We sell garden equipment online, straight to owners, and need a robotic lawn mower that works without a buried boundary wire. Laying the wire is what customers complain about most, and a machine that arrives broken or can't be repaired at home comes back at our cost.

1. It keeps a lawn of 1,200 m² cut, covering all of it within two days.
2. We plan 20,000 a year, as a middle-priced product.
3. It cuts at least 180 mm wide. Height adjusts without tools over at least 35 to 50 mm. Along a wall, one side leaves an uncut strip of 80 mm at most.
4. It runs 1.67 hours per charge from 18 V at a mean draw of 54 W. The battery stays under 100 Wh, so that it ships as an ordinary parcel.
5. It climbs slopes of 40%.
6. It measures at most 700 x 500 x 280 mm and weighs at most 12 kg.
7. It stays outdoors all season and meets IP56. It goes home when it rains.
8. It meets IEC 60335-2-107. The blades stand still within 2 seconds of a stop command or a lift. Running into a tree at full speed does no damage.
9. The owner can set and stop it at the machine, without a phone.
10. It uses our dock: 24 V, 3 A, two sprung contacts 39 mm apart and 65 mm above the ground, which meet its nose.
11. It ships assembled and survives a carrier turning the carton over. Owners change battery and blades with a screwdriver.
12. The maker moulds plastic garden appliances and assembles by hand. Its moulds are two plates with straight slides. It has no unscrewing or collapsing cores.

The designer's answer:

**What the lawn asks**

1. **Area and energy.** Ten 18650 cells, five in series and two in parallel, give 18 V x 5 Ah = 90 Wh. At 54 W that is 1.67 h. A 200 mm cut at 0.45 m/s covers 324 m²/h, or 540 m² a charge. If overlap and turns cost a quarter, the lawn takes three charges. With about two hours in the dock each time, that is some 11 hours.

2. **Slope.** At 12 kg on 40%, gravity asks 44 N. Rolling in grass at a tenth of the wheel load adds 11 N. On wheels of 108 mm radius that is 3 N m each.

**Getting about without a wire**

3. **Two driven rear wheels and two front casters.** It steers by the speed difference of the wheels. Four driven wheels would grip better, but need two more gearmotors at 0.7 kg each and two more large wheels, which takes 10.9 kg past the 12 kg limit.

4. **Satellite receiver and camera.** A camera alone loses its place on a plain lawn, and a receiver alone can't see a toy. The antenna sits high under plain plastic, and the camera looks ahead from the nose.

5. **Wheel drives.** Each 42 mm gearmotor gives 4.5 N m rated and 9 N m peak. Its 12 mm shaft runs in a ball bearing in the mount, behind a lip seal. With the whole 107 N on one wheel, 38 mm out from the bearing, the shaft sees about 25 MPa in bending. A 10 mm hexagon turns the wheel. At 9 N m its corners press about 27 MPa on the ASA core, which yields near 45; wear from reversing is still to be tested.

6. **Casters.** One cranked 8 mm stainless rod carries each 84 mm wheel. With 107 N on one caster, 41 mm off the leg's bend, it sees 88 MPa, and 304 yields near 205. A kerb's blow on the cross-drilled stem is to be worked out. The stem drops 12 mm when the nose is lifted, and Hall sensors report this.

**Cutting close to the edge**

7. **Disc off centre.** Three swinging blades reach 100 mm from an axis 65 mm right of centre. The skirt bulges over them, and the uncut strip is about 67 mm. With a centred disc and a plain flank the wheels, 216 mm out, would make it 116 mm, which misses the target. Blades that swing can fold back when they meet a stone; a rigid bar passes the blow to the motor.

8. **Direct drive.** The bought 45 W motor turns the disc at 2,800 rpm with 0.15 N m, through a turned aluminium hub. Disc and blades hold about 0.0005 kg m² at 293 rad/s, so stopping in 2 s takes a mean 0.07 N m. A relay brakes the motor electrically whenever its coil is dead.

**Height that can't jam**

9. **Parallel arms.** The motor's cup must move 30 mm for height and ride up 6 mm more. A plain sleeve on an 80 mm upright guide, 52 mm from the disc's axis, can be 80 - 36 = 44 mm long. A bump under the guard's far rim pushes 164 mm off that guide, and at a friction of 0.2 the sleeve jams if shorter than 66 mm. So two 80 mm arms on steel pins carry the cup.

10. **Screw lift.** The cup rests on a nut, so that it can float up. A 0.07 N m gearmotor drives an M8 x 1.25 screw through 17 and 51 teeth. The lift is rated at 150 N, against 10 N of cutter and 2 N of bellows. The thread's 3 degree lead holds without power, as even a friction of 0.1 resists up to 6.

**Trees, hands and stop**

11. **A sliding shell.** A bumper strip alone would miss what the skirt hits first, so the whole shell slides back 12 mm on four acetal posts. Hall sensors trip at 2 mm, and the wheels brake from 4 mm. Two springs rise from 26 to 129 N and take 0.76 J over the last 8 mm, while the wheels' grip takes some 0.35 J. The chassis brings 0.9 J at 0.45 m/s. Down a 40% slope its weight adds 0.26 J, and 1.16 J exceeds the 1.11 J taken. Before release it must be made to descend slower.

12. **Stop paddle.** It is 102 x 44 mm, and a magnet in each half faces a two-channel Hall board. Any of the four channels clears a latch that brakes all drives without the controller. Keys and display sit ahead of it, and two rain pins behind.

**Water, sun and the carrier**

13. **One sealed tub.** Main board, vision computer, lift and wheel motors share a PP-GF30 tub, which doesn't swell in wet grass. A 3.2 mm silicone seal is squeezed to 2.5 mm under the lid. A bellows closes the gap to the moving cutter. The caster Hall boards sit outside the tub, bare in the model; they must be potted before release. Skirt, hood, bumper, top panel and console are ASA, which stands sunlight.

14. **Battery from below.** The pack plugs itself in as it enters a keyed bay, behind a cover with four screws. Foam pads squeezed from 4.5 to 3.6 mm keep it from rattling.

15. **Dock contacts.** Two nickel-plated brass plates lie behind 28 x 24 mm windows at 39 mm pitch, centred 65.5 mm above the ground.

**Making**

- Housings, arms and gears are injection moulded. Bosses and screw holes lie along the pull or a slide, and most bosses have 1 degree of draft.
- The wheel's lip for the hub cap, 0.6 mm on a 90 mm radius, is shallow enough to strip off its core, and the cap's mould parts on the crest of its barbs. The lift nut is tapped after moulding.
- Pin holes in arms, cup and bracket are drilled in jigs, and the bearing seats in the motor mounts are milled.
- The TPE tread is moulded over its core. Bellows, main seal and key mat are pressed from rubber or silicone.
- Badge, film, window, gaskets and pads are cut from sheet on steel-rule dies.
- Blades and battery strips are blanked in dies; the blades are then hardened and ground. Dock contacts come off a progressive die.
- Hub and lift screw are turned, caster legs bent and springs coiled.
- Motors, cells, protection board, camera, antenna, vision computer, bearings, shaft seals and connectors are bought.

**Assembly and service**

1. Fit bellows, its ring, vent, pack socket, guide rod and lift screw to the tub.
2. Set in the cup with its arms, then guard, cutter motor and lift bridge.
3. Build each wheel drive on its mount and screw it to the tub.
4. Fit main board, vision computer, front beam and casters. Finished leads pass 20 mm holes with their plugs on, and split grommets close round them. The cutter's lead has slack for the lift, and the lid's leads hang in loops.
5. Build console and antenna onto the lid. Lay the seal, drive 14 lid screws and fit the grip.
6. Fit hub, disc and wheels.
7. Set the shell on its posts, then add the bumper and plug lamps and contacts from below.
8. Push in the battery, close its cover and fit the blades last.

Four screws from below release the bumper, once its lamps and contacts are unplugged, and four more release the shell, whose camera is then unplugged. Three release the blades.

**Check against the brief**

| Need | Verdict |
|---|---|
| 1,200 m² in two days | To be tested; about 11 h worked out |
| 20,000 a year, middle price | Processes suit the volume; not costed |
| Cut of 180 mm | Met, 200 mm |
| Heights 35 to 50 mm | Met, 30 to 60 mm |
| Uncut strip of 80 mm | Met, about 67 mm on the right |
| 1.67 h at 18 V and 54 W | Nominal capacity just met, 90 Wh, with none spare for ageing; cells of 2.7 Ah would give 97 Wh; mean draw to be tested |
| Battery under 100 Wh | Met, 90 Wh |
| Slope of 40% | Torque met, 3 of 4.5 N m; grip on wet grass to be tested |
| Size | Met, about 621 x 448 x 251 mm |
| Mass | Met, 10.9 kg |
| Season outdoors, IP56, home in rain | To be tested, once the caster boards are potted |
| IEC 60335-2-107 | Missed until a lift by the tail is sensed; the rest to be tested |
| Blades still in 2 s | Missed for a lift by the tail; otherwise to be tested |
| Tree at full speed | Frontal energy met on the level, 1.11 J against 0.9 J, if the wheels grip; missed down 40%; damage to be tested |
| Set and stop at the machine | Met |
| Dock | Met, 39 mm pitch, 65.5 mm high |
| Carrier handling | To be tested |
| Battery and blades by screwdriver | Met, four and three screws |
| Maker's moulds | Met |

**Weak spots, of which I accept only the lid screws**

- The shell slides only fore and aft. A push on the flank or tail shows only in the wheels' current. Whether that stops them before damage must be worked out; if not, the shell needs sideways travel and sensors.
- The casters sense a lifted nose. Nothing senses a lift by the tail grip alone, so the blades can go on turning within the owner's reach. Before release, the mower must sense that lift too and stop them within 2 seconds. The model still has no sensor for it. A tilt sensor alone would act too late: it has to allow the 22 degrees of a 40% slope, and on level ground the drive wheels are then already some 133 mm up. To be worked out is a part that gives way when these wheels lose their load, with a travel and a spring that tell a lift from a hollow in the lawn, and a Hall sensor that clears the stop latch.
- A low-set guard can strike a root at full speed. That blow on arms and pins is still to be worked out and tested.
- Fourteen lid screws cost labour.

design.py (build123d, millimetres) builds the pieces and their assembly, and ends with product, the parts list, where each made piece names the folder of its shop programs. Its other words: bodies: what moves as one, the first standing still; joins: how the copies of a body hold; joints: a tree, each at 0 in the pose drawn; flexible: thin and springy; stops: copies that meet at the end of a range; loops: pins that close a linkage; couples: gears, screws, belts and cables; followers: pushed along until they touch; rolls: how it runs on the floor; springs: their two ends; cables: drawn only; order: each copy with the way it comes from, and how far; show: about six seconds of the product at work; along: threaded on before the wire is fixed; yearly: how many are made in a year; spec: the ratings, loads, sizes and flows of such a product; drives: what moves each axis; tools: tool points with their payload. Part 1 of 4:

FILE: design.py
"""Wire-free robotic lawn mower, 1,200 m2 class. Origin: on the floor under the drive axle; the nose points to -y, the mower's left is +x."""
import math
from functools import cache

from build123d import *


# ---------------------------------------------------------------- shared sizes and shapes
DRAFT = 1
WALL = 3.5
THIN_WALL = 2.5
BOSS, PILOT, CLEAR = 9, 3.3, 4.6  # for 4.2 mm thread-forming screws
SMALL_BOSS, SMALL_PILOT, SMALL_CLEAR, SMALL_HOLE = 6.4, 2.3, 3.3, 8.6  # for 2.9 mm thread-forming screws
GROMMET_HOLE, VENT_HOLE = 20, 12  # the largest plug, 18.5 across its corners, passes a grommet's hole
BOARD = 1.6
MAGNET_D, MAGNET_H = 10, 3
SIDES = (1, -1)


def lean(height, degrees=DRAFT):
    return abs(height) * math.tan(math.radians(degrees))


def polar(radius, degrees):
    return radius * math.cos(math.radians(degrees)), radius * math.sin(math.radians(degrees))


def both(points):
    """Points on the left, each followed by its twin on the right."""
    return [(side * x, *rest) for x, *rest in points for side in SIDES]


def symmetric(half):
    """The corners of a whole outline from those of its +x half, listed toward +y."""
    return half + [(-x, *rest) for x, *rest in half[::-1] if x]


def rect(x0, x1, y0, y1, radius=0):
    return [(x0, y0, radius), (x1, y0, radius), (x1, y1, radius), (x0, y1, radius)]


def centred(x, y, width, length, radius):
    return rect(x - width / 2, x + width / 2, y - length / 2, y + length / 2, radius)


def one_square_corner(corners, radius):
    return [(*corners[0][:2], radius), *corners[1:]]


def shifted(points, by):
    return [(x + by[0], y + by[1]) for x, y in points]


def outline(corners, z=0, grow=0):
    """A closed line through corners (x, y, radius), listed anticlockwise, grown outward."""
    points, stops, edges = [Vector(c[0], c[1], z) for c in corners], [], []
    for k, (corner, p) in enumerate(zip(corners, points)):
        a, b = (p - points[k - 1]).normalized(), (points[(k + 1) % len(points)] - p).normalized()
        turn, out = math.atan2(a.cross(b).Z, a.dot(b)), Vector((a + b).Y, -(a + b).X).normalized()
        p += out * (grow / math.cos(turn / 2))
        radius = max(corner[2] + (grow if turn > 0 else -grow), 0.3) if corner[2:] and corner[2] else 0
        reach, crown = radius * math.tan(abs(turn) / 2), radius / math.cos(turn / 2) - radius
        stops.append((p - a * reach, p - out * math.copysign(crown, turn), p + b * reach))
    for stop, after in zip(stops, stops[1:] + stops[:1]):
        if stop[0] != stop[2]:
            edges.append(Edge.make_three_point_arc(*stop))
        edges.append(Edge.make_line(stop[2], after[0]))
    return Wire(edges)


def lofted(*wires):
    return Solid.make_loft(wires, ruled=True)


def prism(corners, root, tip, grow=0, draft=DRAFT):
    """An outline drawn from the height root to the height tip, narrowing by the draft."""
    return lofted(outline(corners, root, grow), outline(corners, tip, grow - lean(tip - root, draft)))


def slab(corners, z0, z1, grow=0):
    return Solid.extrude(Face(outline(corners, z0, grow)), (0, 0, z1 - z0))


def across(profile, grow=0):
    """A side view (y, z) drawn across the whole width."""
    return Plane.YZ * slab(profile, -300, 300, grow)


def turned(profile, x=0, y=0):
    """A profile (radius, z) revolved about the upright at x, y."""
    return Solid.revolve(Face(Wire.make_polygon([(x + r, y, z) for r, z in profile])), 360, Axis((x, y, 0), (0, 0, 1)))


def rod(x, y, z0, z1, d):
    return Solid.make_cylinder(d / 2, abs(z1 - z0), Plane((x, y, min(z0, z1))))


def boss(x, y, root, tip, d=BOSS, draft=DRAFT):
    """A drafted round, d across at its tip."""
    return turned([(0, root), (d / 2 + lean(tip - root, draft), root), (d / 2, tip), (0, tip)], x, y)


def pilot(x, y, mouth, floor):
    """A deep hole for a thread-forming screw: it narrows from its mouth."""
    return boss(x, y, mouth, floor, PILOT + 0.1 - 2 * lean(floor - mouth, 0.6), 0.6)


def pillar(x, y, root, tip, d=BOSS, grip=15):
    """A tall screw boss, and the core that hollows it from its root."""
    way = math.copysign(1, tip - root)
    neck, wide = tip - way * grip, d / 2 + 1.5
    body = turned([(0, root), (wide + lean(neck - root), root), (wide, neck), (d / 2, neck + way * 4), (d / 2 - 0.2, tip), (0, tip)], x, y)
    return body, boss(x, y, root - way * 5, neck - way * 1.5, 2 * wide - 4.6)


def cut(*shapes):
    add(list(shapes), mode=Mode.SUBTRACT)


def trim(shape):
    add(shape, mode=Mode.INTERSECT)


# ---------------------------------------------------------------- outer shell
SEAM_GAP = 0.3
LEDGE = 5
SKIRT_Z = 47
SKIRT_WALL, FIN_WALL = 4, 3.2
TOP = Location((0, -251, 211.5), (3.5, 0, 0))  # the sloping top: z = 0 is the top panel's face
# Stations of the left half, nose to tail: lower edge, hollow of the flank, crease, seam to the hood.
SKIRT_FRONT = [
    ((0, -475, 47), (0, -468, 84), (0, -461, 114), (0, -440, 137)),
    ((66, -473, 47), (63, -466, 84), (62, -459, 114), (55, -440, 137)),
    ((129, -464, 47), (127, -457, 84), (125, -450, 116), (115, -437, 138)),
    ((171, -451, 47), (168, -444, 84), (163, -434, 118), (144, -429, 140)),
    ((194, -436, 47), (190, -428, 85), (183, -417, 122), (161, -410, 143)),
    ((198, -406, 47), (194, -400, 86), (189, -390, 128), (166, -382, 148)),
    ((200, -348, 47), (197, -345, 89), (193, -336, 136), (171, -330, 155)),
    ((201, -287, 47), (198, -286, 92), (195, -279, 142), (175, -277, 162)),
    ((201, -235, 47), (198, -238, 96), (195, -236, 147), (178, -242, 166)),
    ((202, -194, 47), (197, -201, 99), (193, -201, 151), (174, -221, 170)),
    ((209, -169, 47), (195, -177, 104), (190, -182, 162), (167, -207, 177)),
    ((217, -152, 47), (194, -160, 117), (187, -167, 178), (160, -195, 187)),
    ((207, -132, 80), (193, -148, 140), (182, -153, 194), (150, -182, 199)),
    ((204, -124, 134), (190, -137, 169), (177, -140, 208), (139, -169, 208)),
    ((202, -108, 179), (186, -122, 200), (171, -128, 223), (131, -154, 212)),
    ((202, -83, 212), (184, -99, 225), (166, -114, 238), (126, -137, 215)),
    ((202, -50, 232), (184, -71, 242), (165, -93, 249), (122, -106, 216)),
    ((202, -8, 240), (183, -17, 246), (164, -26, 250), (118, -29, 218)),
    ((199, 28, 238), (180, 31, 245), (161, 35, 250), (116, 34, 218)),
    ((197, 54, 235), (178, 66, 242), (160, 79, 251), (116, 84, 219)),
]
SKIRT_REAR = [
    ((187, 69, 225), (170, 79, 235), (153, 87, 245), (116, 91, 219)),
    ((165, 90, 206), (151, 93, 218), (138, 96, 230), (113, 98, 219)),
    ((140, 104, 190), (132, 105, 203), (124, 106, 216), (107, 104, 218)),
    ((120, 116, 182), (115, 115, 196), (110, 114, 210), (97, 109, 218)),
    ((98, 124, 180), (94, 122, 195), (91, 120, 209), (85, 113, 218)),
    ((51, 132, 180), (50, 131, 195), (49, 130.5, 209), (46, 119, 217)),
    ((0, 134, 180), (0, 133.3, 195), (0, 132.8, 209), (0, 121, 217)),
]
# On the right the skirt swells out over the blade disc: station, lower edge, hollow.
SKIRT_BULGE = {
    6: ((199, -344, 47), (197, -343, 86)), 7: ((205, -292, 47), (199, -288, 76)),
    8: ((226, -248, 47), (201, -242, 76)), 9: ((233, -196, 47), (201, -202, 78)),
    10: ((231, -154, 47), (199, -174, 84)), 11: ((222, -125, 47), (198, -155, 98)),
    12: ((208, -127, 84), (193, -147, 140)),
}
SKIRT_LIP = 7
SKIRT_BLENDS = (0, 0, 24, 3, 0, 0, 0)
# Inner edge of the deck under the hood, at the same stations
DECK_FRONT = [(0, -411), (48, -411), (100, -413), (130, -410), (139, -394), (133, -372), (134, -335), (150, -277), (160, -242), (158, -222),
              (152, -210), (142, -198), (128, -184), (108, -170), (92, -155), (88, -137), (87, -106), (87, -29), (87, 34), (87, 72)]
DECK_REAR = [(87, 80), (86, 86), (84, 91), (79, 95), (71, 98), (40, 102), (0, 104)]
# The hood at the same stations: shoulder, ridge round the opening.
HOOD_FRONT = [
    ((0, -420, 195), (0, -371, 213)), ((50, -419, 195), (41, -370, 213)), ((101, -414, 196), (80, -367, 213)),
    ((129, -405, 198), (101, -360, 214)), ((144, -390, 200), (114, -346, 216)), ((150, -366, 203), (118, -326, 218)),
    ((155, -315, 209), (121, -298, 220)), ((159, -265, 214), (123, -262, 224)), ((160, -233, 217), (121, -235, 226)),
    ((155, -216, 218), (114, -220, 227)), ((148, -204, 219), (106, -209, 228)), ((140, -194, 220), (99, -199, 229)),
    ((134, -183, 222), (93, -188, 230)), ((128, -171, 223), (90, -175, 231)), ((124, -155, 224), (87, -159, 232)),
    ((121, -137, 225), (86, -140, 233)), ((118, -105, 226), (85, -108, 235)), ((114, -28, 227), (82, -31, 239)),
    ((112, 34, 228), (79, 22, 240)), ((112, 82, 228), (78, 55, 241)),
]
HOOD_REAR = [
    ((112, 88, 228), (78, 63, 241)), ((109, 95, 229), (76, 71, 241)), ((103, 101, 229), (71, 78, 241)),
    ((94, 105, 230), (64, 83, 241)), ((82, 109, 231), (54, 86, 241)), ((44, 115, 232), (28, 88, 241)), ((0, 117, 232), (0, 89, 241)),
]
HOOD_BEVEL = (6, 3)  # inward, down
HOOD_LIP, HOOD_GAP = 8, 1.3  # the lip ends so far inside the ridge, and over the top panel
HOOD_BLENDS = (0, 6, 2.5, 0, 0)
FIN = 2 * len(SKIRT_FRONT) - 2  # in a loop that starts at the right fin, the left fin's station


def looped(front, rear, right=None):
    """The stations of both sides as rings: from the right fin round the nose to the left fin, and round the tail."""
    def other(rows):
        return [[(-x, y, z) for x, y, z in row] for row in rows]
    rows = other((right or front)[:0:-1]) + front + rear + other(rear[-2::-1])
    return [[Vector(p) for p in column] for column in zip(*rows)]


def inward(points, by, drop=0.0):
    """A ring moved toward its middle in plan, and down."""
    ways = [(points[(k + 1) % len(points)] - p).normalized() + (p - points[k - 1]).normalized() for k, p in enumerate(points)]
    return [p + Vector(-w.Y, w.X, 0).normalized() * by - Vector(0, 0, drop) for p, w in zip(points, ways)]


def sunk(net, depth):
    """The rings of a skin, moved into the wall by depth."""
    rings = []
    for i, points in enumerate(net):
        rings.append([])
        for k, p in enumerate(points):
            along = [p - points[k - 1], points[(k + 1) % len(points)] - p]
            if k not in (0, FIN):
                along = [along[0].normalized() + along[1].normalized()]
            across = [net[j + 1][k] - net[j][k] for j in (i - 1, i) if 0 <= j < len(net) - 1]
            shift = Vector()
            for _ in range(8):
                for normal in [a.cross(b).normalized() for a in along for b in across]:
                    shift -= normal * (depth + normal.dot(shift)) * 0.5
            rings[-1].append(p + shift)
    return rings


def ring(points):
    """A closed curve of two cubic B-splines, which meet at the fins; each comes in lengths of four stations."""
    edges = []
    for p in (points[:FIN + 1], points[FIN:] + points[:1]):
        on_curve = [p[0], *((a + b * 4 + c) / 6 for a, b, c in zip(p, p[1:], p[2:])), p[-1]]
        ends = [0, *range(3, len(p) - 1, 4), len(p) - 1]
        for i, j in zip(ends, ends[1:]):
            poles = [on_curve[i], (p[i] * 2 + p[i + 1]) / 3, *p[i + 1:j], (p[j] * 2 + p[j - 1]) / 3, on_curve[j]]
            edges.append(Edge.make_bspline(poles, [i] * 3 + list(range(i, j + 1)) + [j] * 3, 3))
    return edges


def band(*rings):
    """The lofted faces through some rings."""
    return list(Shell.make_loft([Wire(ring(r)) for r in rings], len(rings) == 2).faces())


def skin(net, blends):
    """Faces from ring to ring; where a ring has a blend, its crease is rounded over that length."""
    faces, last = [], net[0]
    for i in range(1, len(net)):
        if not blends[i]:
            faces, last = faces + band(last, net[i]), net[i]
            continue
        start, end = ([p + (q - p) * min(0.42, blends[i] / (q - p).length) for p, q in zip(net[i], net[j])] for j in (i - 1, i + 1))
        arc = [[a * (1 - t) ** 2 + p * 2 * t * (1 - t) + b * t * t for a, p, b in zip(start, net[i], end)] for t in (0.25, 0.5, 0.75)]
        faces, last = faces + band(last, start) + band(start, *arc, end), end
    return faces


def sewn(faces):
    return Solid(Shell(faces)).fix()


def moulded_skin(outer, inner, blends):
    return sewn(skin(outer, blends) + skin(inner, blends) + band(outer[0], inner[0]) + band(outer[-1], inner[-1]))


def room_under(net, blends, depth=WALL / 2):
    """All that lies under a skin, from a depth in its wall: bosses and ribs are trimmed by it."""
    middle = sunk(net, depth)
    floor, roof = [Vector(p.X, p.Y, 40) for p in middle[0]], [Vector(p.X, p.Y, 270) for p in middle[-1]]
    return sewn(skin(middle, blends) + band(floor, middle[0]) + band(middle[-1], roof) + [Face(Wire(ring(r))) for r in (floor, roof)])


@cache
def skirt_net():
    right = [(*SKIRT_BULGE.get(k, row[:2]), *row[2:]) for k, row in enumerate(SKIRT_FRONT)]
    edge, hollow, crease, seam = looped(SKIRT_FRONT, SKIRT_REAR, right)
    rise = [Vector((c - e).X * (0.4 if 0 < k < FIN else 1), (c - e).Y, (c - e).Z).normalized() for k, (e, c) in enumerate(zip(edge, crease))]
    deck, = looped(*([[(x, y, row[3][2])] for (x, y), row in zip(*pair)] for pair in ((DECK_FRONT, SKIRT_FRONT), (DECK_REAR, SKIRT_REAR))))
    return [edge, [e + r * SKIRT_LIP for e, r in zip(edge, rise)], hollow, crease, seam, inward(seam, LEDGE), deck]


def over_panel(points):
    return [Vector(p.X, p.Y, TOP.position.Z + lean(1, TOP.orientation.X) * (p.Y - TOP.position.Y) + HOOD_GAP) for p in points]


@cache
def hood_net():
    shoulder, ridge = looped(HOOD_FRONT, HOOD_REAR)
    return [inward(skirt_net()[4], SEAM_GAP, -SEAM_GAP), shoulder, ridge, inward(ridge, *HOOD_BEVEL), over_panel(inward(ridge, HOOD_LIP))]


@cache
def skirt_skin():
    rings = zip(sunk(skirt_net(), SKIRT_WALL), sunk(skirt_net(), FIN_WALL))
    inner = [[thin if thin.Y > 20 and abs(thin.X) > 105 else thick for thick, thin in zip(*pair)] for pair in rings]
    inner[0] = [Vector(p.X, p.Y, SKIRT_Z) if edge.Z == SKIRT_Z else p for p, edge in zip(inner[0], skirt_net()[0])]
    inner[-1] = inward(skirt_net()[-1], -0.4, SKIRT_WALL)
    return moulded_skin(skirt_net(), inner, SKIRT_BLENDS)


@cache
def hood_skin():
    inner = sunk(hood_net(), WALL)
    inner[0] = inward(skirt_net()[4], SEAM_GAP + WALL, -SEAM_GAP)
    inner[-1] = over_panel(inward(hood_net()[2], HOOD_LIP - WALL + 0.5))
    return moulded_skin(hood_net(), inner, HOOD_BLENDS)


# The whole shell slides back in a collision, as far as the wheel arches allow. The sensors trip at 2 mm and the wheels brake from 4 mm; over the rest,
# the springs (26 N, rising to 129 N) take 0.76 J and the wheels 0.35 J, of the 0.9 J that the chassis has at 0.45 m/s.
BUMP_TRAVEL = 12
POST_LENGTH, POST_SPIGOT = 16, 8
POSTS = both([(48, -420, 104), (132, 67, 180.5)])  # x, y, height of the pad on the chassis
HOOD_SCREWS = both([(143, -355, 186), (96, -125, 216.5), (95, -28, 219), (95, 60, 220)])  # x, y, seat
HOOD_SEAT, HOOD_PILOT = 6.5, (18, 10.5)  # thickness under these screws; depth of their holes, at the nose and behind
NOSE_DECK, FLANK_DECK = 135.5, 150  # where bosses stand in the deck
BUMPER_SCREWS = both([(78, -446, 90), (177, -405, 87)])  # x, y, top of the tab: beside the springs, and behind the lamps
BUMPER_TAB, BUMPER_TAB_ROOTS = 3, [(-476, 70), (-458, 56)]  # thickness; where a middle and an end tab begin: y, foot of its gussets
BUMPER_PILOT = (34, 39.5)  # depth of the screws' holes, in the middle and at the ends
BUMPER_WEB = (18, 2.4, 2)  # it ties an end boss to the flank: length, thickness, how far it stops short of the tab
BUMP_MAGNETS = both([(96, -95)])
BUMP_MAGNET_Z = 188
NOSE_NOTCH = symmetric([(191, 40), (185, 109), (136, 111), (122, 95.5)])  # x, z: where the bumper covers the skirt


def make_skirt():
    under = room_under(skirt_net(), SKIRT_BLENDS)
    front, rear = POSTS[:2], POSTS[2:]
    reach, thick, short = BUMPER_WEB
    with BuildPart() as skirt:
        add(skirt_skin())
        cut(Plane.XZ * slab(NOSE_NOTCH, 416, 500))
        hanging = ([boss(x, y, 140, z, BOSS - 0.6) for x, y, z in BUMPER_SCREWS[:2]] + [boss(x, y, 240, pad + POST_LENGTH, BOSS - 0.6, 0.6) for x, y, pad in rear]
                   + [boss(x, y, 225, BUMP_MAGNET_Z, MAGNET_D + 3) for x, y in BUMP_MAGNETS]
                   + [boss(x, y, 140, z, BOSS - 1, 0.6) + prism(centred(x + math.copysign(reach / 2, x), y, reach, thick, 0), 140, z + short, 0, 0.6) for x, y, z in BUMPER_SCREWS[2:]])
        add([*(under & hanging[0].fuse(*hanging[1:])).solids(), *(boss(x, y, NOSE_DECK, pad + POST_LENGTH) for x, y, pad in front)])
        add([boss(x, y, FLANK_DECK, seat, 13.5) for x, y, seat in HOOD_SCREWS[:2]] + [boss(x, y, seat - 3.5, end) for x, y, seat in HOOD_SCREWS[2:] for end in (seat, seat - HOOD_SEAT)])
        cut(*(boss(x, y, FLANK_DECK - 5, seat - WALL, 8.8) for x, y, seat in HOOD_SCREWS[:2]), *(rod(x, y, seat - 10, seat + 1, CLEAR) for x, y, seat in HOOD_SCREWS),
            *(pilot(x, y, z, z + BUMPER_PILOT[k > 1]) for k, (x, y, z) in enumerate(BUMPER_SCREWS)), *(pilot(x, y, pad + POST_LENGTH, 134 if y < 0 else 227) for x, y, pad in POSTS),
            *(turned([(0, BUMP_MAGNET_Z), (5.05, BUMP_MAGNET_Z), (5.05, BUMP_MAGNET_Z + MAGNET_H), (4.3, BUMP_MAGNET_Z + MAGNET_H), (4, 212), (0, 212)], x, y)
              for x, y in BUMP_MAGNETS))
    return skirt.part


RECESS_Y = -416
RECESS_BACK = symmetric([(61, 155, 6), (60, 189, 7)])  # x, z, radius
RECESS_MOUTH = symmetric([(90, 138.2, 11), (74, 190, 9)])
RECESS_DEPTH = 24
CAMERA_X, CAMERA_Z = -35, 172.5
BEZEL = rect(-15.5, 15.5, -13, 13, 6)
BADGE = [(-47, -9, 1.5), (42, -9, 1.5), (47, 9, 1.5), (-42, 9, 1.5)]
BADGE_PLACE = Location((0, -388, 205.6), (20.2, 0, 0))
BADGE_T = 1.5
FRONT = Location((0, 0, 0), (90, 0, 0))  # z points ahead, y up


def camera_recess():
    """The recess in the hood's nose, with the camera's window."""
    mouth = RECESS_DEPTH - RECESS_Y
    scoop = lofted(outline(RECESS_BACK, -RECESS_Y), outline(RECESS_MOUTH, mouth), outline(RECESS_MOUTH, mouth + 40, 1))
    return FRONT * (scoop + Pos(CAMERA_X, CAMERA_Z) * prism(BEZEL, 1 - RECESS_Y, -RECESS_Y - WALL - 1, -0.93))


@cache
def hood_blank():
    under = room_under(hood_net()[:3], HOOD_BLENDS[:2] + (0,))
    rear = RECESS_Y + WALL
    backing = prism(symmetric([(92, -444), (64, rear, 4)]), 205, 138.6, 0.6)
    backing &= across([(-452, 120), (rear + 3, 156), (rear + 3, 210), (-452, 210)])
    with BuildPart() as hood:
        add(hood_skin())
        add([backing & under] + [boss(x, y, seat + 25, seat, BOSS - 0.6) & under for x, y, seat in HOOD_SCREWS])
        cut(*(pilot(x, y, seat, seat + HOOD_PILOT[k > 1]) for k, (x, y, seat) in enumerate(HOOD_SCREWS)))
        cut(BADGE_PLACE * lofted(outline(BADGE, 0, 0.1), outline(BADGE, 3, 1.6)))
    return hood.part


def make_hood():
    with BuildPart() as hood:
        add(hood_blank())
        cut(camera_recess())
    return hood.part


def make_badge():
    with BuildPart() as badge:
        extrude(Face(outline(BADGE)), BADGE_T, dir=(0, 0, 1))
    return badge.part


LENS_RISE, LENS_D, LENS_DEPTH = 2.5, 12, 9


def make_camera_bezel():
    """z points ahead; the flange lies on z = 0."""
    throat = rect(-4.5, 4.5, LENS_RISE - 4.5, LENS_RISE + 4.5, 4)
    with BuildPart() as bezel:
        add([slab(BEZEL, 0, 1), prism(BEZEL, 0, -WALL, -1)])
        add(lofted(outline(BEZEL, -WALL, -1.3), outline(throat, -LENS_DEPTH, 2.6)))
        add(boss(0, LENS_RISE, -WALL - 1, -LENS_DEPTH - 5, LENS_D + 3.2))
        cut(lofted(outline(BEZEL, 1, -1.8), outline(BEZEL, -WALL + 1, -2.9), outline(throat, 1.2 - LENS_DEPTH)))
        cut(slab(throat, -LENS_DEPTH, 1.2 - LENS_DEPTH), boss(0, LENS_RISE, -LENS_DEPTH - 5, -LENS_DEPTH, LENS_D + 0.05, 0.7))
    return bezel.part


BUMPER_PLAN = symmetric([(0, -503.6, 660), (200, -449.6, 24), (204.8, -320)])
BUMPER_LEAN, BUMPER_Z = 3, 45
BUMPER_SIDE = [(-520, 46.6), (-331, 48.8), (-359, 93, 3), (-406, 94.5, 2), (-424, 117, 6), (-520, 107)]  # y, z
BUMPER_HOLLOW = [(-520, 40), (-322, 40), (-322, 125), (-520, 104.5)]
BUMPER_LEDGE = [(-450, 91), (-355, 92), (-355, 93), (-450, 95.8)]  # along the top of each wing
BUMPER_TOP, BUMPER_BEVEL = 95, 86
BUMPER_WAIST = symmetric([(120, BUMPER_TOP, 5), (157, 150)])  # x, z: the dip between the lamp towers
LAMP_AT, LAMP_D = (173, -442.5, 98), 16
LAMP_SEAT = [(-17, -22, 3), (14.5, -22, 3), (14.5, 40), (-17, 40)]
LAMP_MOUTH = [(-50, -27, 6), (22, -27, 6), (22, 40), (-50, 40)]
LAMP_CONE = (11, 10.2)  # radii at the seat and behind the wall
GRILLE = symmetric([(101, 48.5), (77, 83.5, 6)])  # x, z
GRILLE_LINES = (55.5, 62, 68.5, 75)
WINDOW, MULLION_BEVEL = rect(5.5, 33.5, 53.5, 77.5, 1), 4  # x, z
CONTACT_T, CONTACT_LAP, CONTACT_BEND = 0.8, 1.4, 1  # a contact laps its window all round
CONTACT_X, CONTACT_Y, CONTACT_Z = (WINDOW[0][0] + WINDOW[1][0]) / 2, -474, (WINDOW[0][1] + WINDOW[2][1]) / 2  # the middle of its face
CONTACT_SCREW_X, CONTACT_SEAT, CONTACT_BOSS = 42, -465, 8
BUMP_SPRINGS = both([(54.5, 74)])  # x, z
BUMP_SPRING_Y = (-471, -438)
BUMP_SPRING_D, BUMP_SPRING_WIRE = 14, 1.6
PEG_D, PEG_LENGTH = 10.2, (BUMP_SPRING_Y[1] - BUMP_SPRING_Y[0] - BUMP_TRAVEL) / 2  # the pegs meet at the end of the travel


def lamp_place(side):
    return Pos(side * LAMP_AT[0], *LAMP_AT[1:]) * FRONT


def bumper_face(grow):
    return prism(BUMPER_PLAN, BUMPER_Z - 6, 140, grow + lean(6, BUMPER_LEAN), BUMPER_LEAN)


def bumper_form(inset):
    """The band with its dip and lamp pockets, inset from the outside."""
    dip = FRONT * prism(BUMPER_WAIST, 480, 400, inset + 0.3)
    bevel = FRONT * prism(symmetric([(116 + inset, BUMPER_BEVEL - 4), (124 + inset, BUMPER_TOP + 3)]), 490, 440)
    bevel -= prism(BUMPER_PLAN, BUMPER_BEVEL - 6, BUMPER_TOP + 5, lean(6, 22) - lean(BUMPER_BEVEL - BUMPER_Z, BUMPER_LEAN) - inset, 22)
    pocket = lamp_place(1) * lofted(outline(LAMP_SEAT, -inset, inset * 0.5), outline(LAMP_MOUTH, 30 - inset, inset * 0.5))
    return (bumper_face(-inset) & across(BUMPER_HOLLOW if inset else BUMPER_SIDE)) - [dip, bevel, pocket, pocket.mirror(Plane.YZ)]


def spring_peg(x, z, root, seat):
    """A hollow peg along y, with a flat seat for a spring."""
    way = math.copysign(1, seat - root)
    tip, r = seat + way * PEG_LENGTH, PEG_D / 2
    return Pos(x, 0, z) * Rot(-90, 0, 0) * turned([(3, root), (BUMP_SPRING_D / 2 + 0.2, root), (BUMP_SPRING_D / 2, seat), (r, seat), (r - 0.3, tip), (3.25, tip)])


@cache
def bumper_blank():
    skirt = room_under(skirt_net()[:5], SKIRT_BLENDS[:4] + (0,), -SEAM_GAP) & slab(rect(-210, 210, -500, -345), 88, 125)
    behind_lamp = slab(rect(138, 190, -480, -436.5), 80, 109)
    with BuildPart() as bumper:
        add(bumper_form(0))
        cut(bumper_form(THIN_WALL) - across(BUMPER_LEDGE).cut(slab(symmetric([(188.6, -460), (191, -345)]), 80, 110)))
        cut(skirt - [behind_lamp, behind_lamp.mirror(Plane.YZ)])
        frame = FRONT * (slab(GRILLE, 460, 490) - slab(GRILLE, 460, 490, -3))
        add((frame & bumper_face(1.2)) - bumper_face(-1))
        collar = FRONT * prism(WINDOW, 479, -CONTACT_Y, CONTACT_LAP + 0.1) & bumper_face(-1.6)
        add([collar, collar.mirror(Plane.YZ)])
        mouth = [(x - MULLION_BEVEL * (x < CONTACT_X), z, radius) for x, z, radius in WINDOW]
        window = lofted(outline(WINDOW, 470), outline(WINDOW, 477.5, 0.1), outline(mouth, 482, 0.2))
        lines = [[(36, z - 1.1), (129.6 - z * 0.68, z - 1.1), (128.1 - z * 0.68, z + 1.1), (36, z + 1.1)] for z in GRILLE_LINES]
        openings = [FRONT * slab(line, 460, 490) - bumper_face(-1.1) for line in lines] + [FRONT * window]
        cut(*openings, *(opening.mirror(Plane.YZ) for opening in openings))
        inside = bumper_face(-1.6)
        for k, (x, y, z) in enumerate(BUMPER_SCREWS):
            root, low = BUMPER_TAB_ROOTS[k > 1]
            tab = prism(rect(x - 9, x + 9, z - BUMPER_TAB, z), -root, -6.5 - y, lean(y - root - 2, 0.6), 0.6)
            gussets = [lofted(*(outline(rect(u - half, u + half, foot, z - 2), -end) for half, foot, end in ((1.1, low, root), (1.1 - lean(y + 5 - root, 0.65), z - 4.5, y + 5)))) for u in (x - 7.2, x + 7.2)]
            add(FRONT * (tab + gussets) & bumper_form(1.2))
        add([spring_peg(x, z, -479, BUMP_SPRING_Y[0]) & inside for x, z in BUMP_SPRINGS])
        add([FRONT * boss(side * CONTACT_SCREW_X, CONTACT_Z, 480, -CONTACT_SEAT, CONTACT_BOSS) & inside for side in SIDES])
        cut(*(FRONT * boss(side * CONTACT_SCREW_X, CONTACT_Z, -CONTACT_SEAT, 9.5 - CONTACT_SEAT, SMALL_PILOT - 0.1, 0.6) for side in SIDES))
        cut(*(lamp_place(side) * turned([(0, -2 * THIN_WALL), (2 * LAMP_CONE[1] - LAMP_CONE[0], -2 * THIN_WALL), (LAMP_CONE[0], 0), (0, 0)]) for side in SIDES))
    return bumper.part


def bumper_holes():
    return [rod(x, y, z - 60, z + 0.2, CLEAR) for x, y, z in BUMPER_SCREWS]


def make_bumper():
    with BuildPart() as bumper:
        add(bumper_blank())
        cut(*bumper_holes())
    return bumper.part


def make_lamp_bezel():
    bore = LAMP_D / 2 + 0.03
    with BuildPart() as bezel:
        with BuildSketch(Plane.XZ):
            Polygon((bore + 0.05, -THIN_WALL), (LAMP_CONE[1] - 0.05, -THIN_WALL), (LAMP_CONE[0] - 0.05, 0), (13, 0), (13, 1.4), (12.2, 2.4), (11.2, 2.4), (9.6, 1.2), (bore, 1.2), align=None)
        revolve(axis=Axis.Z)
    return bezel.part


CONTACT_FACE = centred(0, 0, WINDOW[1][0] - WINDOW[0][0] + 2 * CONTACT_LAP, WINDOW[2][1] - WINDOW[0][1] + 2 * CONTACT_LAP, 2)
TAB_WIDE, TAB_Y, TAB_LENGTH = 6.3, 16.6, 14  # a 6.3 x 0.8 tab to DIN 46244 takes the lead's receptacle
CARRIER_PLAN, CARRIER_DEPTH = rect(-38, 38, -15.2, 15.2, 2), CONTACT_SEAT - CONTACT_Y - CONTACT_T


def make_charging_contact():
    """Its back lies on z = 0, and the tab is bent backward from its upper edge."""
    t, inner = CONTACT_T, CONTACT_BEND
    tab = [(0, 0), (TAB_Y, 0, inner), (TAB_Y, -TAB_LENGTH), (TAB_Y + t, -TAB_LENGTH), (TAB_Y + t, t, inner + t), (0, t)]
    with BuildPart() as contact:
        extrude(Face(outline(CONTACT_FACE)), t, dir=(0, 0, 1))
        extrude(Plane.YZ * Face(outline(tab)), TAB_WIDE / 2, both=True)
    return contact.part


def make_contact_carrier():
    """It backs both contacts in pockets with their floor on z = 0, and slips over the bumper's two bosses."""
    screws, back = both([(CONTACT_SCREW_X, 0)]), -CARRIER_DEPTH - THIN_WALL
    with BuildPart() as carrier:
        add([prism(CARRIER_PLAN, CONTACT_T, -THIN_WALL)] + [boss(x, y, CONTACT_T, back, CONTACT_BOSS + 4.4) for x, y in screws])
        add([prism(rect(2 - CONTACT_SCREW_X, CONTACT_SCREW_X - 2, side * 3 - 1, side * 3 + 1), -1, 1 - CARRIER_DEPTH) for side in SIDES])
        cut(*(boss(x, y, CONTACT_T, -CARRIER_DEPTH, CONTACT_BOSS + 0.3) for x, y in screws), *(rod(x, y, back, 0, SMALL_CLEAR) for x, y in screws))
        pocket = prism(CONTACT_FACE, CONTACT_T, 0, 0.3, 10) + prism(centred(0, TAB_Y - 2, TAB_WIDE, 6, 0), CONTACT_T, 0, 0.5, 20)
        cut(*(Pos(side * CONTACT_X, 0) * pocket for side in SIDES))
    return carrier.part


def make_shell_post():
    """It stands on z = 0; its spigot runs in a slot of the chassis."""
    with BuildPart() as post:
        with BuildSketch(Plane.XZ):
            Polygon((CLEAR / 2, -WALL - 0.3), (POST_SPIGOT / 2 - 0.3, -WALL - 0.3), (POST_SPIGOT / 2, -WALL), (POST_SPIGOT / 2, 0), (8, 0), (8, 2), (5.3, 3), (5, POST_LENGTH),
                    (CLEAR / 2 + 0.2, POST_LENGTH), align=None)
        revolve(axis=Axis.Z)
    return post.part


# ---------------------------------------------------------------- chassis
AXLE_Z = 108
TUB_PLAN = symmetric([(96, -372, 12), (117, -348, 15), (117, -74, 15), (134, -50, 15), (134, 36, 15), (93, 102, 8)])  # outside, at the rim
TUB_DRAFT = 1.5
FLOOR_Z, TROUGH_Z, TAIL_Z = 104, 78, 92  # undersides
TAIL_STEP = (8, 0.8)  # a band along the foot of the tail: height, depth
TUB_SIDE = [(-420, FLOOR_Z), (-48, FLOOR_Z, 5), (-28, TROUGH_Z, 5), (27, TROUGH_Z, 4), (27.5, TAIL_Z), (120, TAIL_Z), (120, 200), (-420, 200)]  # y, z
FLANGE_Z, FLANGE_WIDE = 177, 4.6
RIM_Z = FLANGE_Z + WALL
LID_Z = RIM_Z + 2.5
SEAL_GROOVE = (-1.2, 2.8)  # from the wall's outside
LID_SCREWS = both([(60, -379.5), (124.5, -330), (124.5, -235), (124.5, -130), (141.5, -38), (141, 38), (107.5, 93)])
HANDLE_SCREWS, HANDLE_SHELF = both([(40, 112)]), rect(-52, 52, 103, 124, 5)
LUG_D = 14
BAY_OUTLET = (0, 63)
BAY = one_square_corner(centred(*BAY_OUTLET, 103.2, 43.6, 10), 2.5)  # battery bay, open below; it guides the pack, and the square corner keys it
BAY_TOP = 163.5
PACK_SOCKET, PACK_SOCKET_Z = centred(*BAY_OUTLET, 15.6, 8, 1), 175  # XT60I, panel type
PACK_SOCKET_SCREWS = both([(12.5, BAY_OUTLET[1])])
COVER_SCREWS = both([(62, 33), (62, 93)])
SIDE_TEETH = [rect(x - 7, x + 7, 8, 50, 3) for x in (-115, 115)]
COMB_Z = 48
MOUNT_X = 145
MOUNT_SCREWS = [(u, v) for u in (-21.5, 21.5) for v in (-23, 23)]  # about the axle
MOTOR_D = 42
CUTTER = (-65, -208)
CUTTER_OPENING = 86
SCREW_REACH, NUT_ARM, GEAR_CENTRES = 52, 24, 34
LIFT_SCREW = (CUTTER[0] + SCREW_REACH, CUTTER[1])
LIFT_MOTOR = (LIFT_SCREW[0] + GEAR_CENTRES, CUTTER[1])
GUIDE = (LIFT_SCREW[0], LIFT_SCREW[1] - NUT_ARM)  # a rod that keeps the nut from turning
GUIDE_D, GUIDE_LENGTH, SOCKET_DEPTH = 8, 80, 8
ARM_X = -46  # two parallel arms trail the cutter from a bracket ahead of it
BRACKET_SCREWS, BRACKET_Z = shifted(both([(30, -322), (30, -292)]), (ARM_X, 0)), 114
INSIDE_Z = FLOOR_Z + WALL
BRIDGE_Z = INSIDE_Z + GUIDE_LENGTH
BRIDGE_SCREWS = [(0, -250), (0, -162), (44, -208)]
LIFT_BUSH_Z = 118.5
MAIN_BOARD_AT = (0, -98, 116)
MAIN_BOARD_SIZE = (170, 104)
MAIN_BOARD_HOLES = both([(79, -46), (79, 46)]) + [(0, -30), (0, 30)]
VISION_AT = (52, -302, 115)
VISION_HOLES = both([(30, -22), (30, 22)])
BEAM_SCREWS = both([(42, -358), (76, -340)])
NOSE_GROMMETS = [(0, 152), (22, 123), (-22, 123)]  # x, z
WALL_RIBS, TONGUE_Z = range(-322, -80, 38), 171
FLOOR_RIBS = ([rect(x0, x1, y - 1, y + 1) for x0, x1, y in ((-113.5, 113.5, -322), (-113.5, 113.5, -292), (-18, 113.5, -262), (-113.5, 113.5, -144), (-113.5, 113.5, -108), (-113.5, 113.5, -68))]
              + [rect(x - 1, x + 1, -368.5, -292) for x, _ in BEAM_SCREWS])
VENT_AT = (80, -165)


def tub_wall(z):
    return lean(RIM_Z - z, TUB_DRAFT)


def axle_place(side, x=MOUNT_X):
    """z points outward along the drive axle, y up."""
    return Plane((side * x, 0, AXLE_Z), (0, side, 0), (side, 0, 0)).location


def grommet_place(x, z):
    return Pos(x, TUB_PLAN[0][1] + tub_wall(z), z) * Rot(90 + TUB_DRAFT, 0, 0)


def rim_plate(z0, z1):
    """The outline that tub and lid share: the flange with its screw lugs, and the shelf over the handle."""
    return slab(TUB_PLAN, z0, z1, FLANGE_WIDE) + [rod(x, y, z0, z1, LUG_D) for x, y in LID_SCREWS] + slab(HANDLE_SHELF, z0, z1)


def post_slot(x, y, pad):
    """The front slots guide the shell and stop it forward; the rear ones leave room for the skirt's shrinkage."""
    wide, ahead = (POST_SPIGOT + 0.4, 0) if y < 0 else (POST_SPIGOT + 1.2, 1)
    return slab(rect(x - wide / 2, x + wide / 2, y - POST_SPIGOT / 2 - ahead, y + POST_SPIGOT / 2 + BUMP_TRAVEL + 1, POST_SPIGOT / 2), pad - WALL - 1, pad + 1)


@cache
def tub_blank():
    towers = [pillar(x, y, INSIDE_Z - 1, BRIDGE_Z) for x, y in BRIDGE_SCREWS]
    board_bosses = [(*p, MAIN_BOARD_AT[2]) for p in shifted(MAIN_BOARD_HOLES, MAIN_BOARD_AT)] + [(*p, VISION_AT[2]) for p in shifted(VISION_HOLES, VISION_AT)]
    with BuildPart() as tub:
        add(prism(TUB_PLAN, RIM_Z, 70, 0, TUB_DRAFT) & across(TUB_SIDE))
        add([rim_plate(FLANGE_Z, RIM_Z), slab(TUB_PLAN, RIM_Z, LID_Z, FLANGE_WIDE)] + [prism(tooth, TAIL_Z + 1, COMB_Z, 0, 3) for tooth in SIDE_TEETH])
        add([rod(x, y, RIM_Z, LID_Z, BOSS) for x, y in LID_SCREWS + HANDLE_SCREWS] + [boss(x, y, FLANGE_Z, FLANGE_Z - 11) for x, y in LID_SCREWS])
        add([slab(rect(min(x * 0.84, x * 1.09), max(x * 0.84, x * 1.09), y - 14, y + BUMP_TRAVEL + 12, 6), FLANGE_Z, RIM_Z) for x, y, _ in POSTS if y > 0])
        cut(prism(TUB_PLAN, LID_Z, 70, 0.07 - WALL, TUB_DRAFT) & across(TUB_SIDE, -WALL))
        cut(slab(TUB_PLAN, RIM_Z, LID_Z, SEAL_GROOVE[1]) - slab(TUB_PLAN, RIM_Z, LID_Z, SEAL_GROOVE[0]))
        cut(*(prism(tooth, TAIL_Z + 4, COMB_Z + THIN_WALL, -2.2, 3) for tooth in SIDE_TEETH))
        cut(slab(rect(-140, 140, 45, 110), TAIL_Z - 1, TAIL_Z + TAIL_STEP[0]) - prism(TUB_PLAN, RIM_Z, 70, -TAIL_STEP[1], TUB_DRAFT) - slab(rect(-124, 124, 44, 51), 0, FLOOR_Z))
        # battery bay
        add(prism(BAY, TAIL_Z + 1, BAY_TOP + WALL, WALL, 0.6))
        add([boss(x, y, BAY_TOP + 1, PACK_SOCKET_Z, SMALL_BOSS) for x, y in PACK_SOCKET_SCREWS])
        cut(prism(BAY, TAIL_Z - 1, BAY_TOP, 0, 0.6), prism(PACK_SOCKET, BAY_TOP, BAY_TOP + WALL, 1, 12))
        # bosses and ribs on the floor
        add([boss(x, y, TAIL_Z + 1, TAIL_Z + 14.5) for x, y in COVER_SCREWS] + [boss(x, y, INSIDE_Z - 1, FLOOR_Z + 15.7) for x, y in BEAM_SCREWS])
        add([boss(x, y, INSIDE_Z - 1, top, SMALL_BOSS) for x, y, top in board_bosses] + [body for body, _ in towers])
        add([boss(*GUIDE, INSIDE_Z - 1, INSIDE_Z + SOCKET_DEPTH, GUIDE_D + 5), boss(*LIFT_SCREW, INSIDE_Z - 1, LIFT_BUSH_Z, 13)])
        add([boss(x, y, FLOOR_Z + 1, end) for x, y in BRACKET_SCREWS for end in (BRACKET_Z, BRACKET_Z - 15.7)])
        add([prism(rib, INSIDE_Z - 1, INSIDE_Z + 6) for rib in FLOOR_RIBS])
        ribs = [lofted(outline(rect(98, 114, y - 1.3, y + 1.3), INSIDE_Z - 1), outline(rect(110, 115.3, y - 0.6, y + 0.6), TONGUE_Z - 1)) for y in WALL_RIBS]
        add(ribs + [rib.mirror(Plane.YZ) for rib, y in zip(ribs, WALL_RIBS) if abs(y - CUTTER[1]) > CUTTER_OPENING / 2])
        # holes
        cut(*(core for _, core in towers), *(post_slot(*post) for post in POSTS if post[1] > 0))
        cut(rod(*CUTTER, FLOOR_Z - 1, INSIDE_Z + 1, CUTTER_OPENING), rod(*VENT_AT, FLOOR_Z - 1, INSIDE_Z + 1, VENT_HOLE),
            rod(*LIFT_SCREW, INSIDE_Z, LIFT_BUSH_Z, LIFT_BUSH[1]), rod(*GUIDE, INSIDE_Z, INSIDE_Z + SOCKET_DEPTH, GUIDE_D - 0.08),
            *(rod(x, y, BRACKET_Z - 13.2, BRACKET_Z, PILOT) for x, y in BRACKET_SCREWS),
            *(rod(x, y, PACK_SOCKET_Z - SMALL_HOLE, PACK_SOCKET_Z, SMALL_PILOT) for x, y in PACK_SOCKET_SCREWS),
            *(rod(x, y, LID_Z - 14, LID_Z, PILOT) for x, y in LID_SCREWS), *(rod(x, y, FLANGE_Z, LID_Z, CLEAR) for x, y in HANDLE_SCREWS),
            *(rod(x, y, TAIL_Z, TAIL_Z + 12, PILOT) for x, y in COVER_SCREWS), *(rod(x, y, FLOOR_Z, FLOOR_Z + 13.2, PILOT) for x, y in BEAM_SCREWS),
            *(rod(x, y, BRIDGE_Z - 14, BRIDGE_Z, PILOT) for x, y in BRIDGE_SCREWS), *(rod(x, y, top - SMALL_HOLE, top, SMALL_PILOT) for x, y, top in board_bosses))
    return tub.part


def motor_opening(side):
    return axle_place(side) * rod(0, 0, -19, 0, MOTOR_D + 1.2)

def make_chassis_tub():
    seat = boss(0, 0, -14.4, 0, MOTOR_D + 9, 0.6) + [boss(u, v, -14.4, 0, BOSS - 0.6, 0.6) for u, v in MOUNT_SCREWS]
    with BuildPart() as tub:
        add(tub_blank())
        add([axle_place(side) * seat for side in SIDES])
        cut(*map(motor_opening, SIDES), *(axle_place(side) * rod(u, v, -12.6, 0, PILOT) for side in SIDES for u, v in MOUNT_SCREWS))
        cut(*(grommet_place(x, z) * rod(0, 0, -WALL - 1, 1, GROMMET_HOLE) for x, z in NOSE_GROMMETS))
    return tub.part


SEAL_H = 3.2  # silicone of 30 Shore A, squeezed to the groove's 2.5


def make_main_seal():
    middle = sum(SEAL_GROOVE) / 2
    with BuildPart() as seal:
        add(lofted(outline(TUB_PLAN, 0, middle + 1.5), outline(TUB_PLAN, SEAL_H, middle + 0.9)))
        cut(lofted(outline(TUB_PLAN, 0, middle - 1.5), outline(TUB_PLAN, SEAL_H, middle - 0.9)))
    return seal.part


DOME = rect(-82, 82, -356, 88, 20)
DOME_Z = -5.5  # under the panel's face
CONSOLE_SCREWS = both([(51.5, 40), (51.5, 126), (51.5, 283)])
LID_GROMMETS = [(0, 124), (0, 285)]
PADDLE_Y, GUTTER_Z = 164, -11  # the gutter under the stop paddle drains to both sides
ANTENNA_Y, ANTENNA_SCREWS = 242, 18
HALL_REACH, HALL_GAP = 14, 2  # from a Hall board's screw to its sensors; from its face to the wall that they look through
BUMP_BOARDS = [(x, y - 3 - HALL_REACH, LID_Z - HALL_GAP) for x, y in BUMP_MAGNETS]  # the sensors lie ahead of the magnets, which move away from them
STOP_MAGNET_X = 24  # a magnet and a Hall board under each half of the paddle
STOP_BOARDS = [tuple((TOP * Pos(side * (STOP_MAGNET_X - HALL_REACH), PADDLE_Y, GUTTER_Z - WALL - HALL_GAP)).position) for side in SIDES]
HALL_PEG, HALL_PEG_HOLE = (0, -6.5), 2.2  # from the screw toward the sensors


def hall_peg(seat, height):
    """A rib on a Hall board's boss, with the peg that keeps the board from turning."""
    return seat * (prism(rect(-1.4, 1.4, HALL_PEG[1] - 1.8, 0, 1.3), -height, 0, lean(height, 0.6), 0.6) + boss(*HALL_PEG, 0, BOARD, HALL_PEG_HOLE - 0.2))


def make_lid():
    def dome(inset):
        gutter = across([(PADDLE_Y - 9, GUTTER_Z), (PADDLE_Y + 9, GUTTER_Z), (PADDLE_Y + 13, 4), (PADDLE_Y - 13, 4)], inset)
        return prism(DOME, LID_Z + 1 - inset, 235, -inset, 2) & TOP * (slab(rect(-100, 100, -150, 400), -80, DOME_Z - inset) - gutter)
    holes = [(*p, CLEAR + 0.2) for p in CONSOLE_SCREWS + both([(ANTENNA_SCREWS, ANTENNA_Y)])] + [(*p, GROMMET_HOLE) for p in LID_GROMMETS]
    tongue = prism(TUB_PLAN, LID_Z + 1, TONGUE_Z, -WALL - 0.3, TUB_DRAFT) - prism(TUB_PLAN, TONGUE_Z, LID_Z + 1, -WALL - 2.6)  # it keeps the flange flat on the seal
    with BuildPart() as lid:
        add([rim_plate(LID_Z, LID_Z + WALL), dome(0), tongue])
        cut(dome(WALL))
        add([boss(x, y, z + HALL_GAP + 1, end, SMALL_BOSS) for x, y, z in BUMP_BOARDS + STOP_BOARDS for end in (z, z + SMALL_HOLE + 1.8)])
        add([hall_peg(seat, HALL_GAP + 1) for seat in HALL_SEATS[3:]])
        cut(*(rod(x, y, z, z + SMALL_HOLE, SMALL_PILOT) for x, y, z in BUMP_BOARDS + STOP_BOARDS))
        cut(*(rod(x, y, LID_Z, LID_Z + WALL, CLEAR) for x, y in LID_SCREWS + HANDLE_SCREWS))
        cut(*(Pos((TOP * Pos(x, y, DOME_Z - WALL / 2)).position) * rod(0, 0, -4, 4, d) for x, y, d in holes))
    return lid.part


HANDLE_Z = (112, FLANGE_Z)
HANDLE_FOOT = symmetric([(75, 100.8, 2), (57, 140, 10)])
HANDLE_HEAD = symmetric([(67, 102.5, 2), (54, 133, 10)])
HANDLE_LEDGE = rect(-47, 47, 130.5, 136.5, 2)


def handle_blank():
    low, high = HANDLE_Z
    with BuildPart() as handle:
        add(lofted(outline(HANDLE_FOOT, low), outline(HANDLE_HEAD, high)))
        cut(lofted(outline(HANDLE_FOOT, low, -WALL), outline(HANDLE_HEAD, high - WALL, 0.1 - WALL)))
        add([boss(x, y, high - 1, high - 20) for x, y in HANDLE_SCREWS])
        cut(*(pilot(x, y, high, high - 17) for x, y in HANDLE_SCREWS))
    return handle.part


def make_handle():
    """A grip pocket on the tail, open below; its top bears on the tub's shelf."""
    with BuildPart() as handle:
        add([handle_blank(), slab(HANDLE_LEDGE, FLANGE_Z - 3, FLANGE_Z)])
    return handle.part


COVER_PLAN = rect(-86, 86, 28, 99, 4)
COVER_TRAY = rect(-82, 82, 39, 87, 4)
COVER_GAP, GASKET_WIDE, GASKET_T, TRAY_Z = 1.3, 4, 2, 83
COVER_Z = TAIL_Z - COVER_GAP
COMB_TEETH = (-72, -24, 24, 72)
TOOTH_ROWS = [(TRAY_Z + 1, 6, 8, 42), (TRAY_Z - 1.5, 2, 7.8, 43), (TRAY_Z - 6, 0, 7.5, 45), (COMB_Z, 0, 5.5, 58)]  # height, blend into the gaps, half width, front
COVER_GASKET = rect(-84, 84, 37.5, 88.5, 6)


def make_battery_cover():
    def tooth(x, inset):
        rows = [(z, 0, half, front) for z, _, half, front in (TOOTH_ROWS[0], TOOTH_ROWS[-1])] if inset else TOOTH_ROWS
        return lofted(*(outline(rect(x - half - blend * (x > COMB_TEETH[0]), x + half + blend * (x < COMB_TEETH[-1]), front, 85 - lean(TRAY_Z + 1 - z, 3.2), 3.5), z + inset, -inset)
                        for z, blend, half, front in rows))
    with BuildPart() as cover:
        add([slab(COVER_PLAN, COVER_Z - WALL, COVER_Z), prism(COVER_TRAY, COVER_Z - 1, TRAY_Z, 0, 2)] + [tooth(x, 0) for x in COMB_TEETH])
        cut(prism(COVER_TRAY, COVER_Z, TRAY_Z + THIN_WALL, -THIN_WALL + 0.2, 2), *(tooth(x, THIN_WALL) for x in COMB_TEETH))
        add([rod(x, y, COVER_Z, TAIL_Z, 8) for x, y in COVER_SCREWS])
        cut(*(rod(x, y, TRAY_Z, TAIL_Z, CLEAR) for x, y in COVER_SCREWS))
    return cover.part


def gasket(corners, thickness):
    with BuildPart() as frame:
        extrude(Face(outline(corners), [outline(corners, 0, -GASKET_WIDE)]), thickness, dir=(0, 0, 1))
    return frame.part


def make_battery_gasket():
    return gasket(COVER_GASKET, GASKET_T)


# ---------------------------------------------------------------- battery pack, 5 in series and 2 in parallel
CELL_D, CELL_LENGTH, CELL_PITCH = 18.4, 65, 19.8  # 18650
STRIP_T, PACK_WALL, CELL_LEDGE, CELL_RIB = 0.2, 1.6, 1.2, (1.3, 10)  # the ribs between the cells: thickness, height
HOLDER_H, HOLDER_DRAFT = CELL_LENGTH / 2 + CELL_LEDGE, 0.55
PACK = centred(0, 0, 5 * CELL_PITCH - 1, 2 * CELL_PITCH - 1, 8)  # inside, at the cells' ends
WELD_WINDOW = rect(-48.4, 48.4, -15.5, 15.5, 5)
PACK_Y, PACK_Z = BAY_OUTLET[1], TRAY_Z + THIN_WALL + PACK_WALL
CELL_Z, PACK_TOP, PACK_CAP_H = PACK_Z + CELL_LEDGE, PACK_Z + 2 * HOLDER_H, 5.4
BRIDGE_STRIP, END_STRIP, STRIP_HOLE = rect(-15, 15, -15, 15, 4), rect(-7, 7, -15, 15, 4), 6
PAD, PAD_T, PAD_X = rect(-7, 7, -15, 15, 6), 4.5, 39
PACK_GRIPS = [rect(x - 0.8, x + 0.8, -8, 14, 0.7) for x in COMB_TEETH[1:3]]  # they hang in the hollow teeth of the cover


def make_cell_holder():
    """Half of the pack's case, with a pocket for each cell. The strips are welded on from outside, through the window in its floor."""
    (thick, high), (length, width, _) = CELL_RIB, PACK[2]
    ribs = [centred(0, 0, 2 * length + 1, thick, 0)] + [centred((k - 1.5) * CELL_PITCH, 0, thick, 2 * width + 1, 0) for k in range(4)]
    with BuildPart() as holder:
        add(prism(PACK, HOLDER_H, 0, PACK_WALL + lean(HOLDER_H, HOLDER_DRAFT), HOLDER_DRAFT))
        cut(prism(PACK, HOLDER_H, CELL_LEDGE, lean(CELL_LENGTH / 2, HOLDER_DRAFT), HOLDER_DRAFT), prism(WELD_WINDOW, 0, CELL_LEDGE, 0.1, 3))
        add([prism(rib, CELL_LEDGE, CELL_LEDGE + high, 0, HOLDER_DRAFT) for rib in ribs])
    return holder.part


def make_pack_cap():
    """It closes the case over the protection board, holds that down by two ribs, and locates the plug."""
    ceiling = PACK_CAP_H - PACK_WALL
    with BuildPart() as cap:
        add(prism(one_square_corner(PACK, 0.8), 0, PACK_CAP_H, PACK_WALL))
        cut(prism(PACK, 0, ceiling))
        add([prism(centred(0, side * 15.5, PROTECTION_SIZE[0] - 4, 1.3, 0), ceiling + 0.2, BOARD) for side in SIDES])
        cut(Pos(0, -PACK_Y) * slab(PACK_SOCKET, ceiling, PACK_CAP_H, 0.1))
    return cap.part


def make_pack_foot():
    """It closes the case below; the pack is pulled out by its two grips."""
    with BuildPart() as foot:
        extrude(Face(outline(PACK, 0, PACK_WALL)), PACK_WALL, dir=(0, 0, -1))
        add([prism(grip, -1, -15, 0, 0.6) for grip in PACK_GRIPS])
    return foot.part


def make_cell_bridge():  # nickel-plated battery strip, spot-welded to the cells
    with BuildPart() as strip:
        with BuildSketch():
            add(Face(outline(BRIDGE_STRIP)))
            Circle(STRIP_HOLE / 2, mode=Mode.SUBTRACT)
        extrude(amount=STRIP_T)
    return strip.part


def make_end_strip():  # nickel-plated battery strip, spot-welded to the cells
    with BuildPart() as strip:
        extrude(Face(outline(END_STRIP)), STRIP_T, dir=(0, 0, 1))
    return strip.part


def make_battery_pad():
    with BuildPart() as pad:
        extrude(Face(outline(PAD)), PAD_T, dir=(0, 0, 1))
    return pad.part


# ---------------------------------------------------------------- top panel and console, drawn in the sloping frame TOP
PANEL_PLAN = symmetric([(0, -122, 900), (116, -114, 32), (119.5, 24, 20), (84, 70, 30), (78, 338, 20)])
PANEL_OPENING = rect(-56.5, 56.5, 9.5, 312, 14)
FIELD = rect(-80, 80, -86, -53, 16)
FIELD_T = 1
CONSOLE_PLAN = rect(-61, 61, 0, 317, 22)
CONSOLE_WALL, CONSOLE_STEP, CONSOLE_H = 2.2, 7.5, 11
CONSOLE_SIDE = [(-10, -10), (330, -10), (330, 8.6), (276, CONSOLE_H), (-10, CONSOLE_H)]  # y, z
HUMP_FOOT, HUMP_TOP, HUMP_PLACE = rect(-55, 55, 205, 275, 12), rect(-47, 47, 219, 268, 9), Location((0, 0, 25), (-2.2, 0, 0))
HUMP_RAMP, HUMP_RAMP_SIDE = rect(-27, 27, 250, 304, 4), [(245, 0), (310, 0), (310, 8), (262, 14.7), (245, 14.7)]  # the middle of the hump runs out to the rear
FILM, FILM_T = rect(-55, 55, 7, 137, 16), 0.5
DISPLAY_Y, DISPLAY_SIZE, WINDOW_T, WINDOW_LAP, KEY_PLAY = 57, (63, 32), 0.8, 2.5, 0.3
KEYS = [(0, 107, 25, 25, 12.3), *((x, y, 22, 12.5, 4) for x, y in both([(29.5, 96), (29.5, 118)]))]  # x, y, width, length, radius
PILOT_LAMP = (0, 19, 4)
PADDLE = rect(-51, 51, PADDLE_Y - 22, PADDLE_Y + 22, 5)
PADDLE_H, PADDLE_TRAVEL, PADDLE_POSTS, WELL_FLOOR = 29, 4, 38.5, 2  # it may tilt on its posts: 1 mm at either magnet is a stop
STOP_SPRING_D, STOP_SPRING_WIRE = 13, 0.8
STOP_MAGNETS = both([(STOP_MAGNET_X, PADDLE_Y, GUTTER_Z + 1 + PADDLE_TRAVEL)])
RAIN_PINS, RAIN_Z, RAIN_BOSS = both([(3.5, 307)]), 7, 4
RAIN_POCKET = centred(0, RAIN_PINS[0][1], 15, 6, 2.8)
KEY_BOARD, KEY_BOARD_Z = rect(-43, 43, 13, 138, 6), 2.2
KEY_BOARD_HOLES = both([(32, 25), (36, 82.5), (32, 131.5)])
KEY_BOSS, KEY_PILOT, KEY_CLEAR = 5, 1.7, 2.5  # for 2.2 mm thread-forming screws
MAT, MAT_SQUEEZE, SWITCH_H = rect(-42.5, 42.5, 87, 127, 3), 0.6, 1.5
DAM, DAM_Z = (0.4, 2.7), DOME_Z + 2  # a wall round the key board, so far from its edge, which presses into a foam gasket
CONSOLE_GASKET, CONSOLE_GASKET_T = rect(-46.5, 46.5, 9.5, 141.5, 9.5), 3
DISPLAY = centred(0, DISPLAY_Y, *DISPLAY_SIZE, 1.5)


def make_top_panel():
    with BuildPart() as panel:
        extrude(Face(outline(PANEL_PLAN), [outline(PANEL_OPENING)]), THIN_WALL, dir=(0, 0, -1))
        cut(slab(FIELD, -FIELD_T, 0, 0.5))
        ribs = [rect(-55, 55, y - 0.8, y + 0.8) for y in (-94, -40, -12, 1)] + [rect(x - 0.8, x + 0.8, -88, 312) for x, in both([(60,), (72,)])]
        add([slab(rib, DOME_Z, -THIN_WALL) for rib in ribs])
    return panel.part


def make_panel_insert():
    with BuildPart() as insert:
        extrude(Face(outline(FIELD)), FIELD_T, dir=(0, 0, 1))
    return insert.part


def make_console_gasket():
    return gasket(CONSOLE_GASKET, CONSOLE_GASKET_T)


def console_form(inset):
    tiers = prism(CONSOLE_PLAN, -inset, CONSOLE_STEP - inset, -inset, 2) + prism(CONSOLE_PLAN, 1, 12, -inset - 1.8, 2)
    hump = lofted(outline(HUMP_FOOT, CONSOLE_H - 1 - inset, -inset * 0.4), HUMP_PLACE * outline(HUMP_TOP, -inset, -inset * 0.4))
    ramp = prism(HUMP_RAMP, 6 - inset, 16, -inset, 20) & across(HUMP_RAMP_SIDE, -inset)
    return (tiers & across(CONSOLE_SIDE, -inset)) + hump + ramp
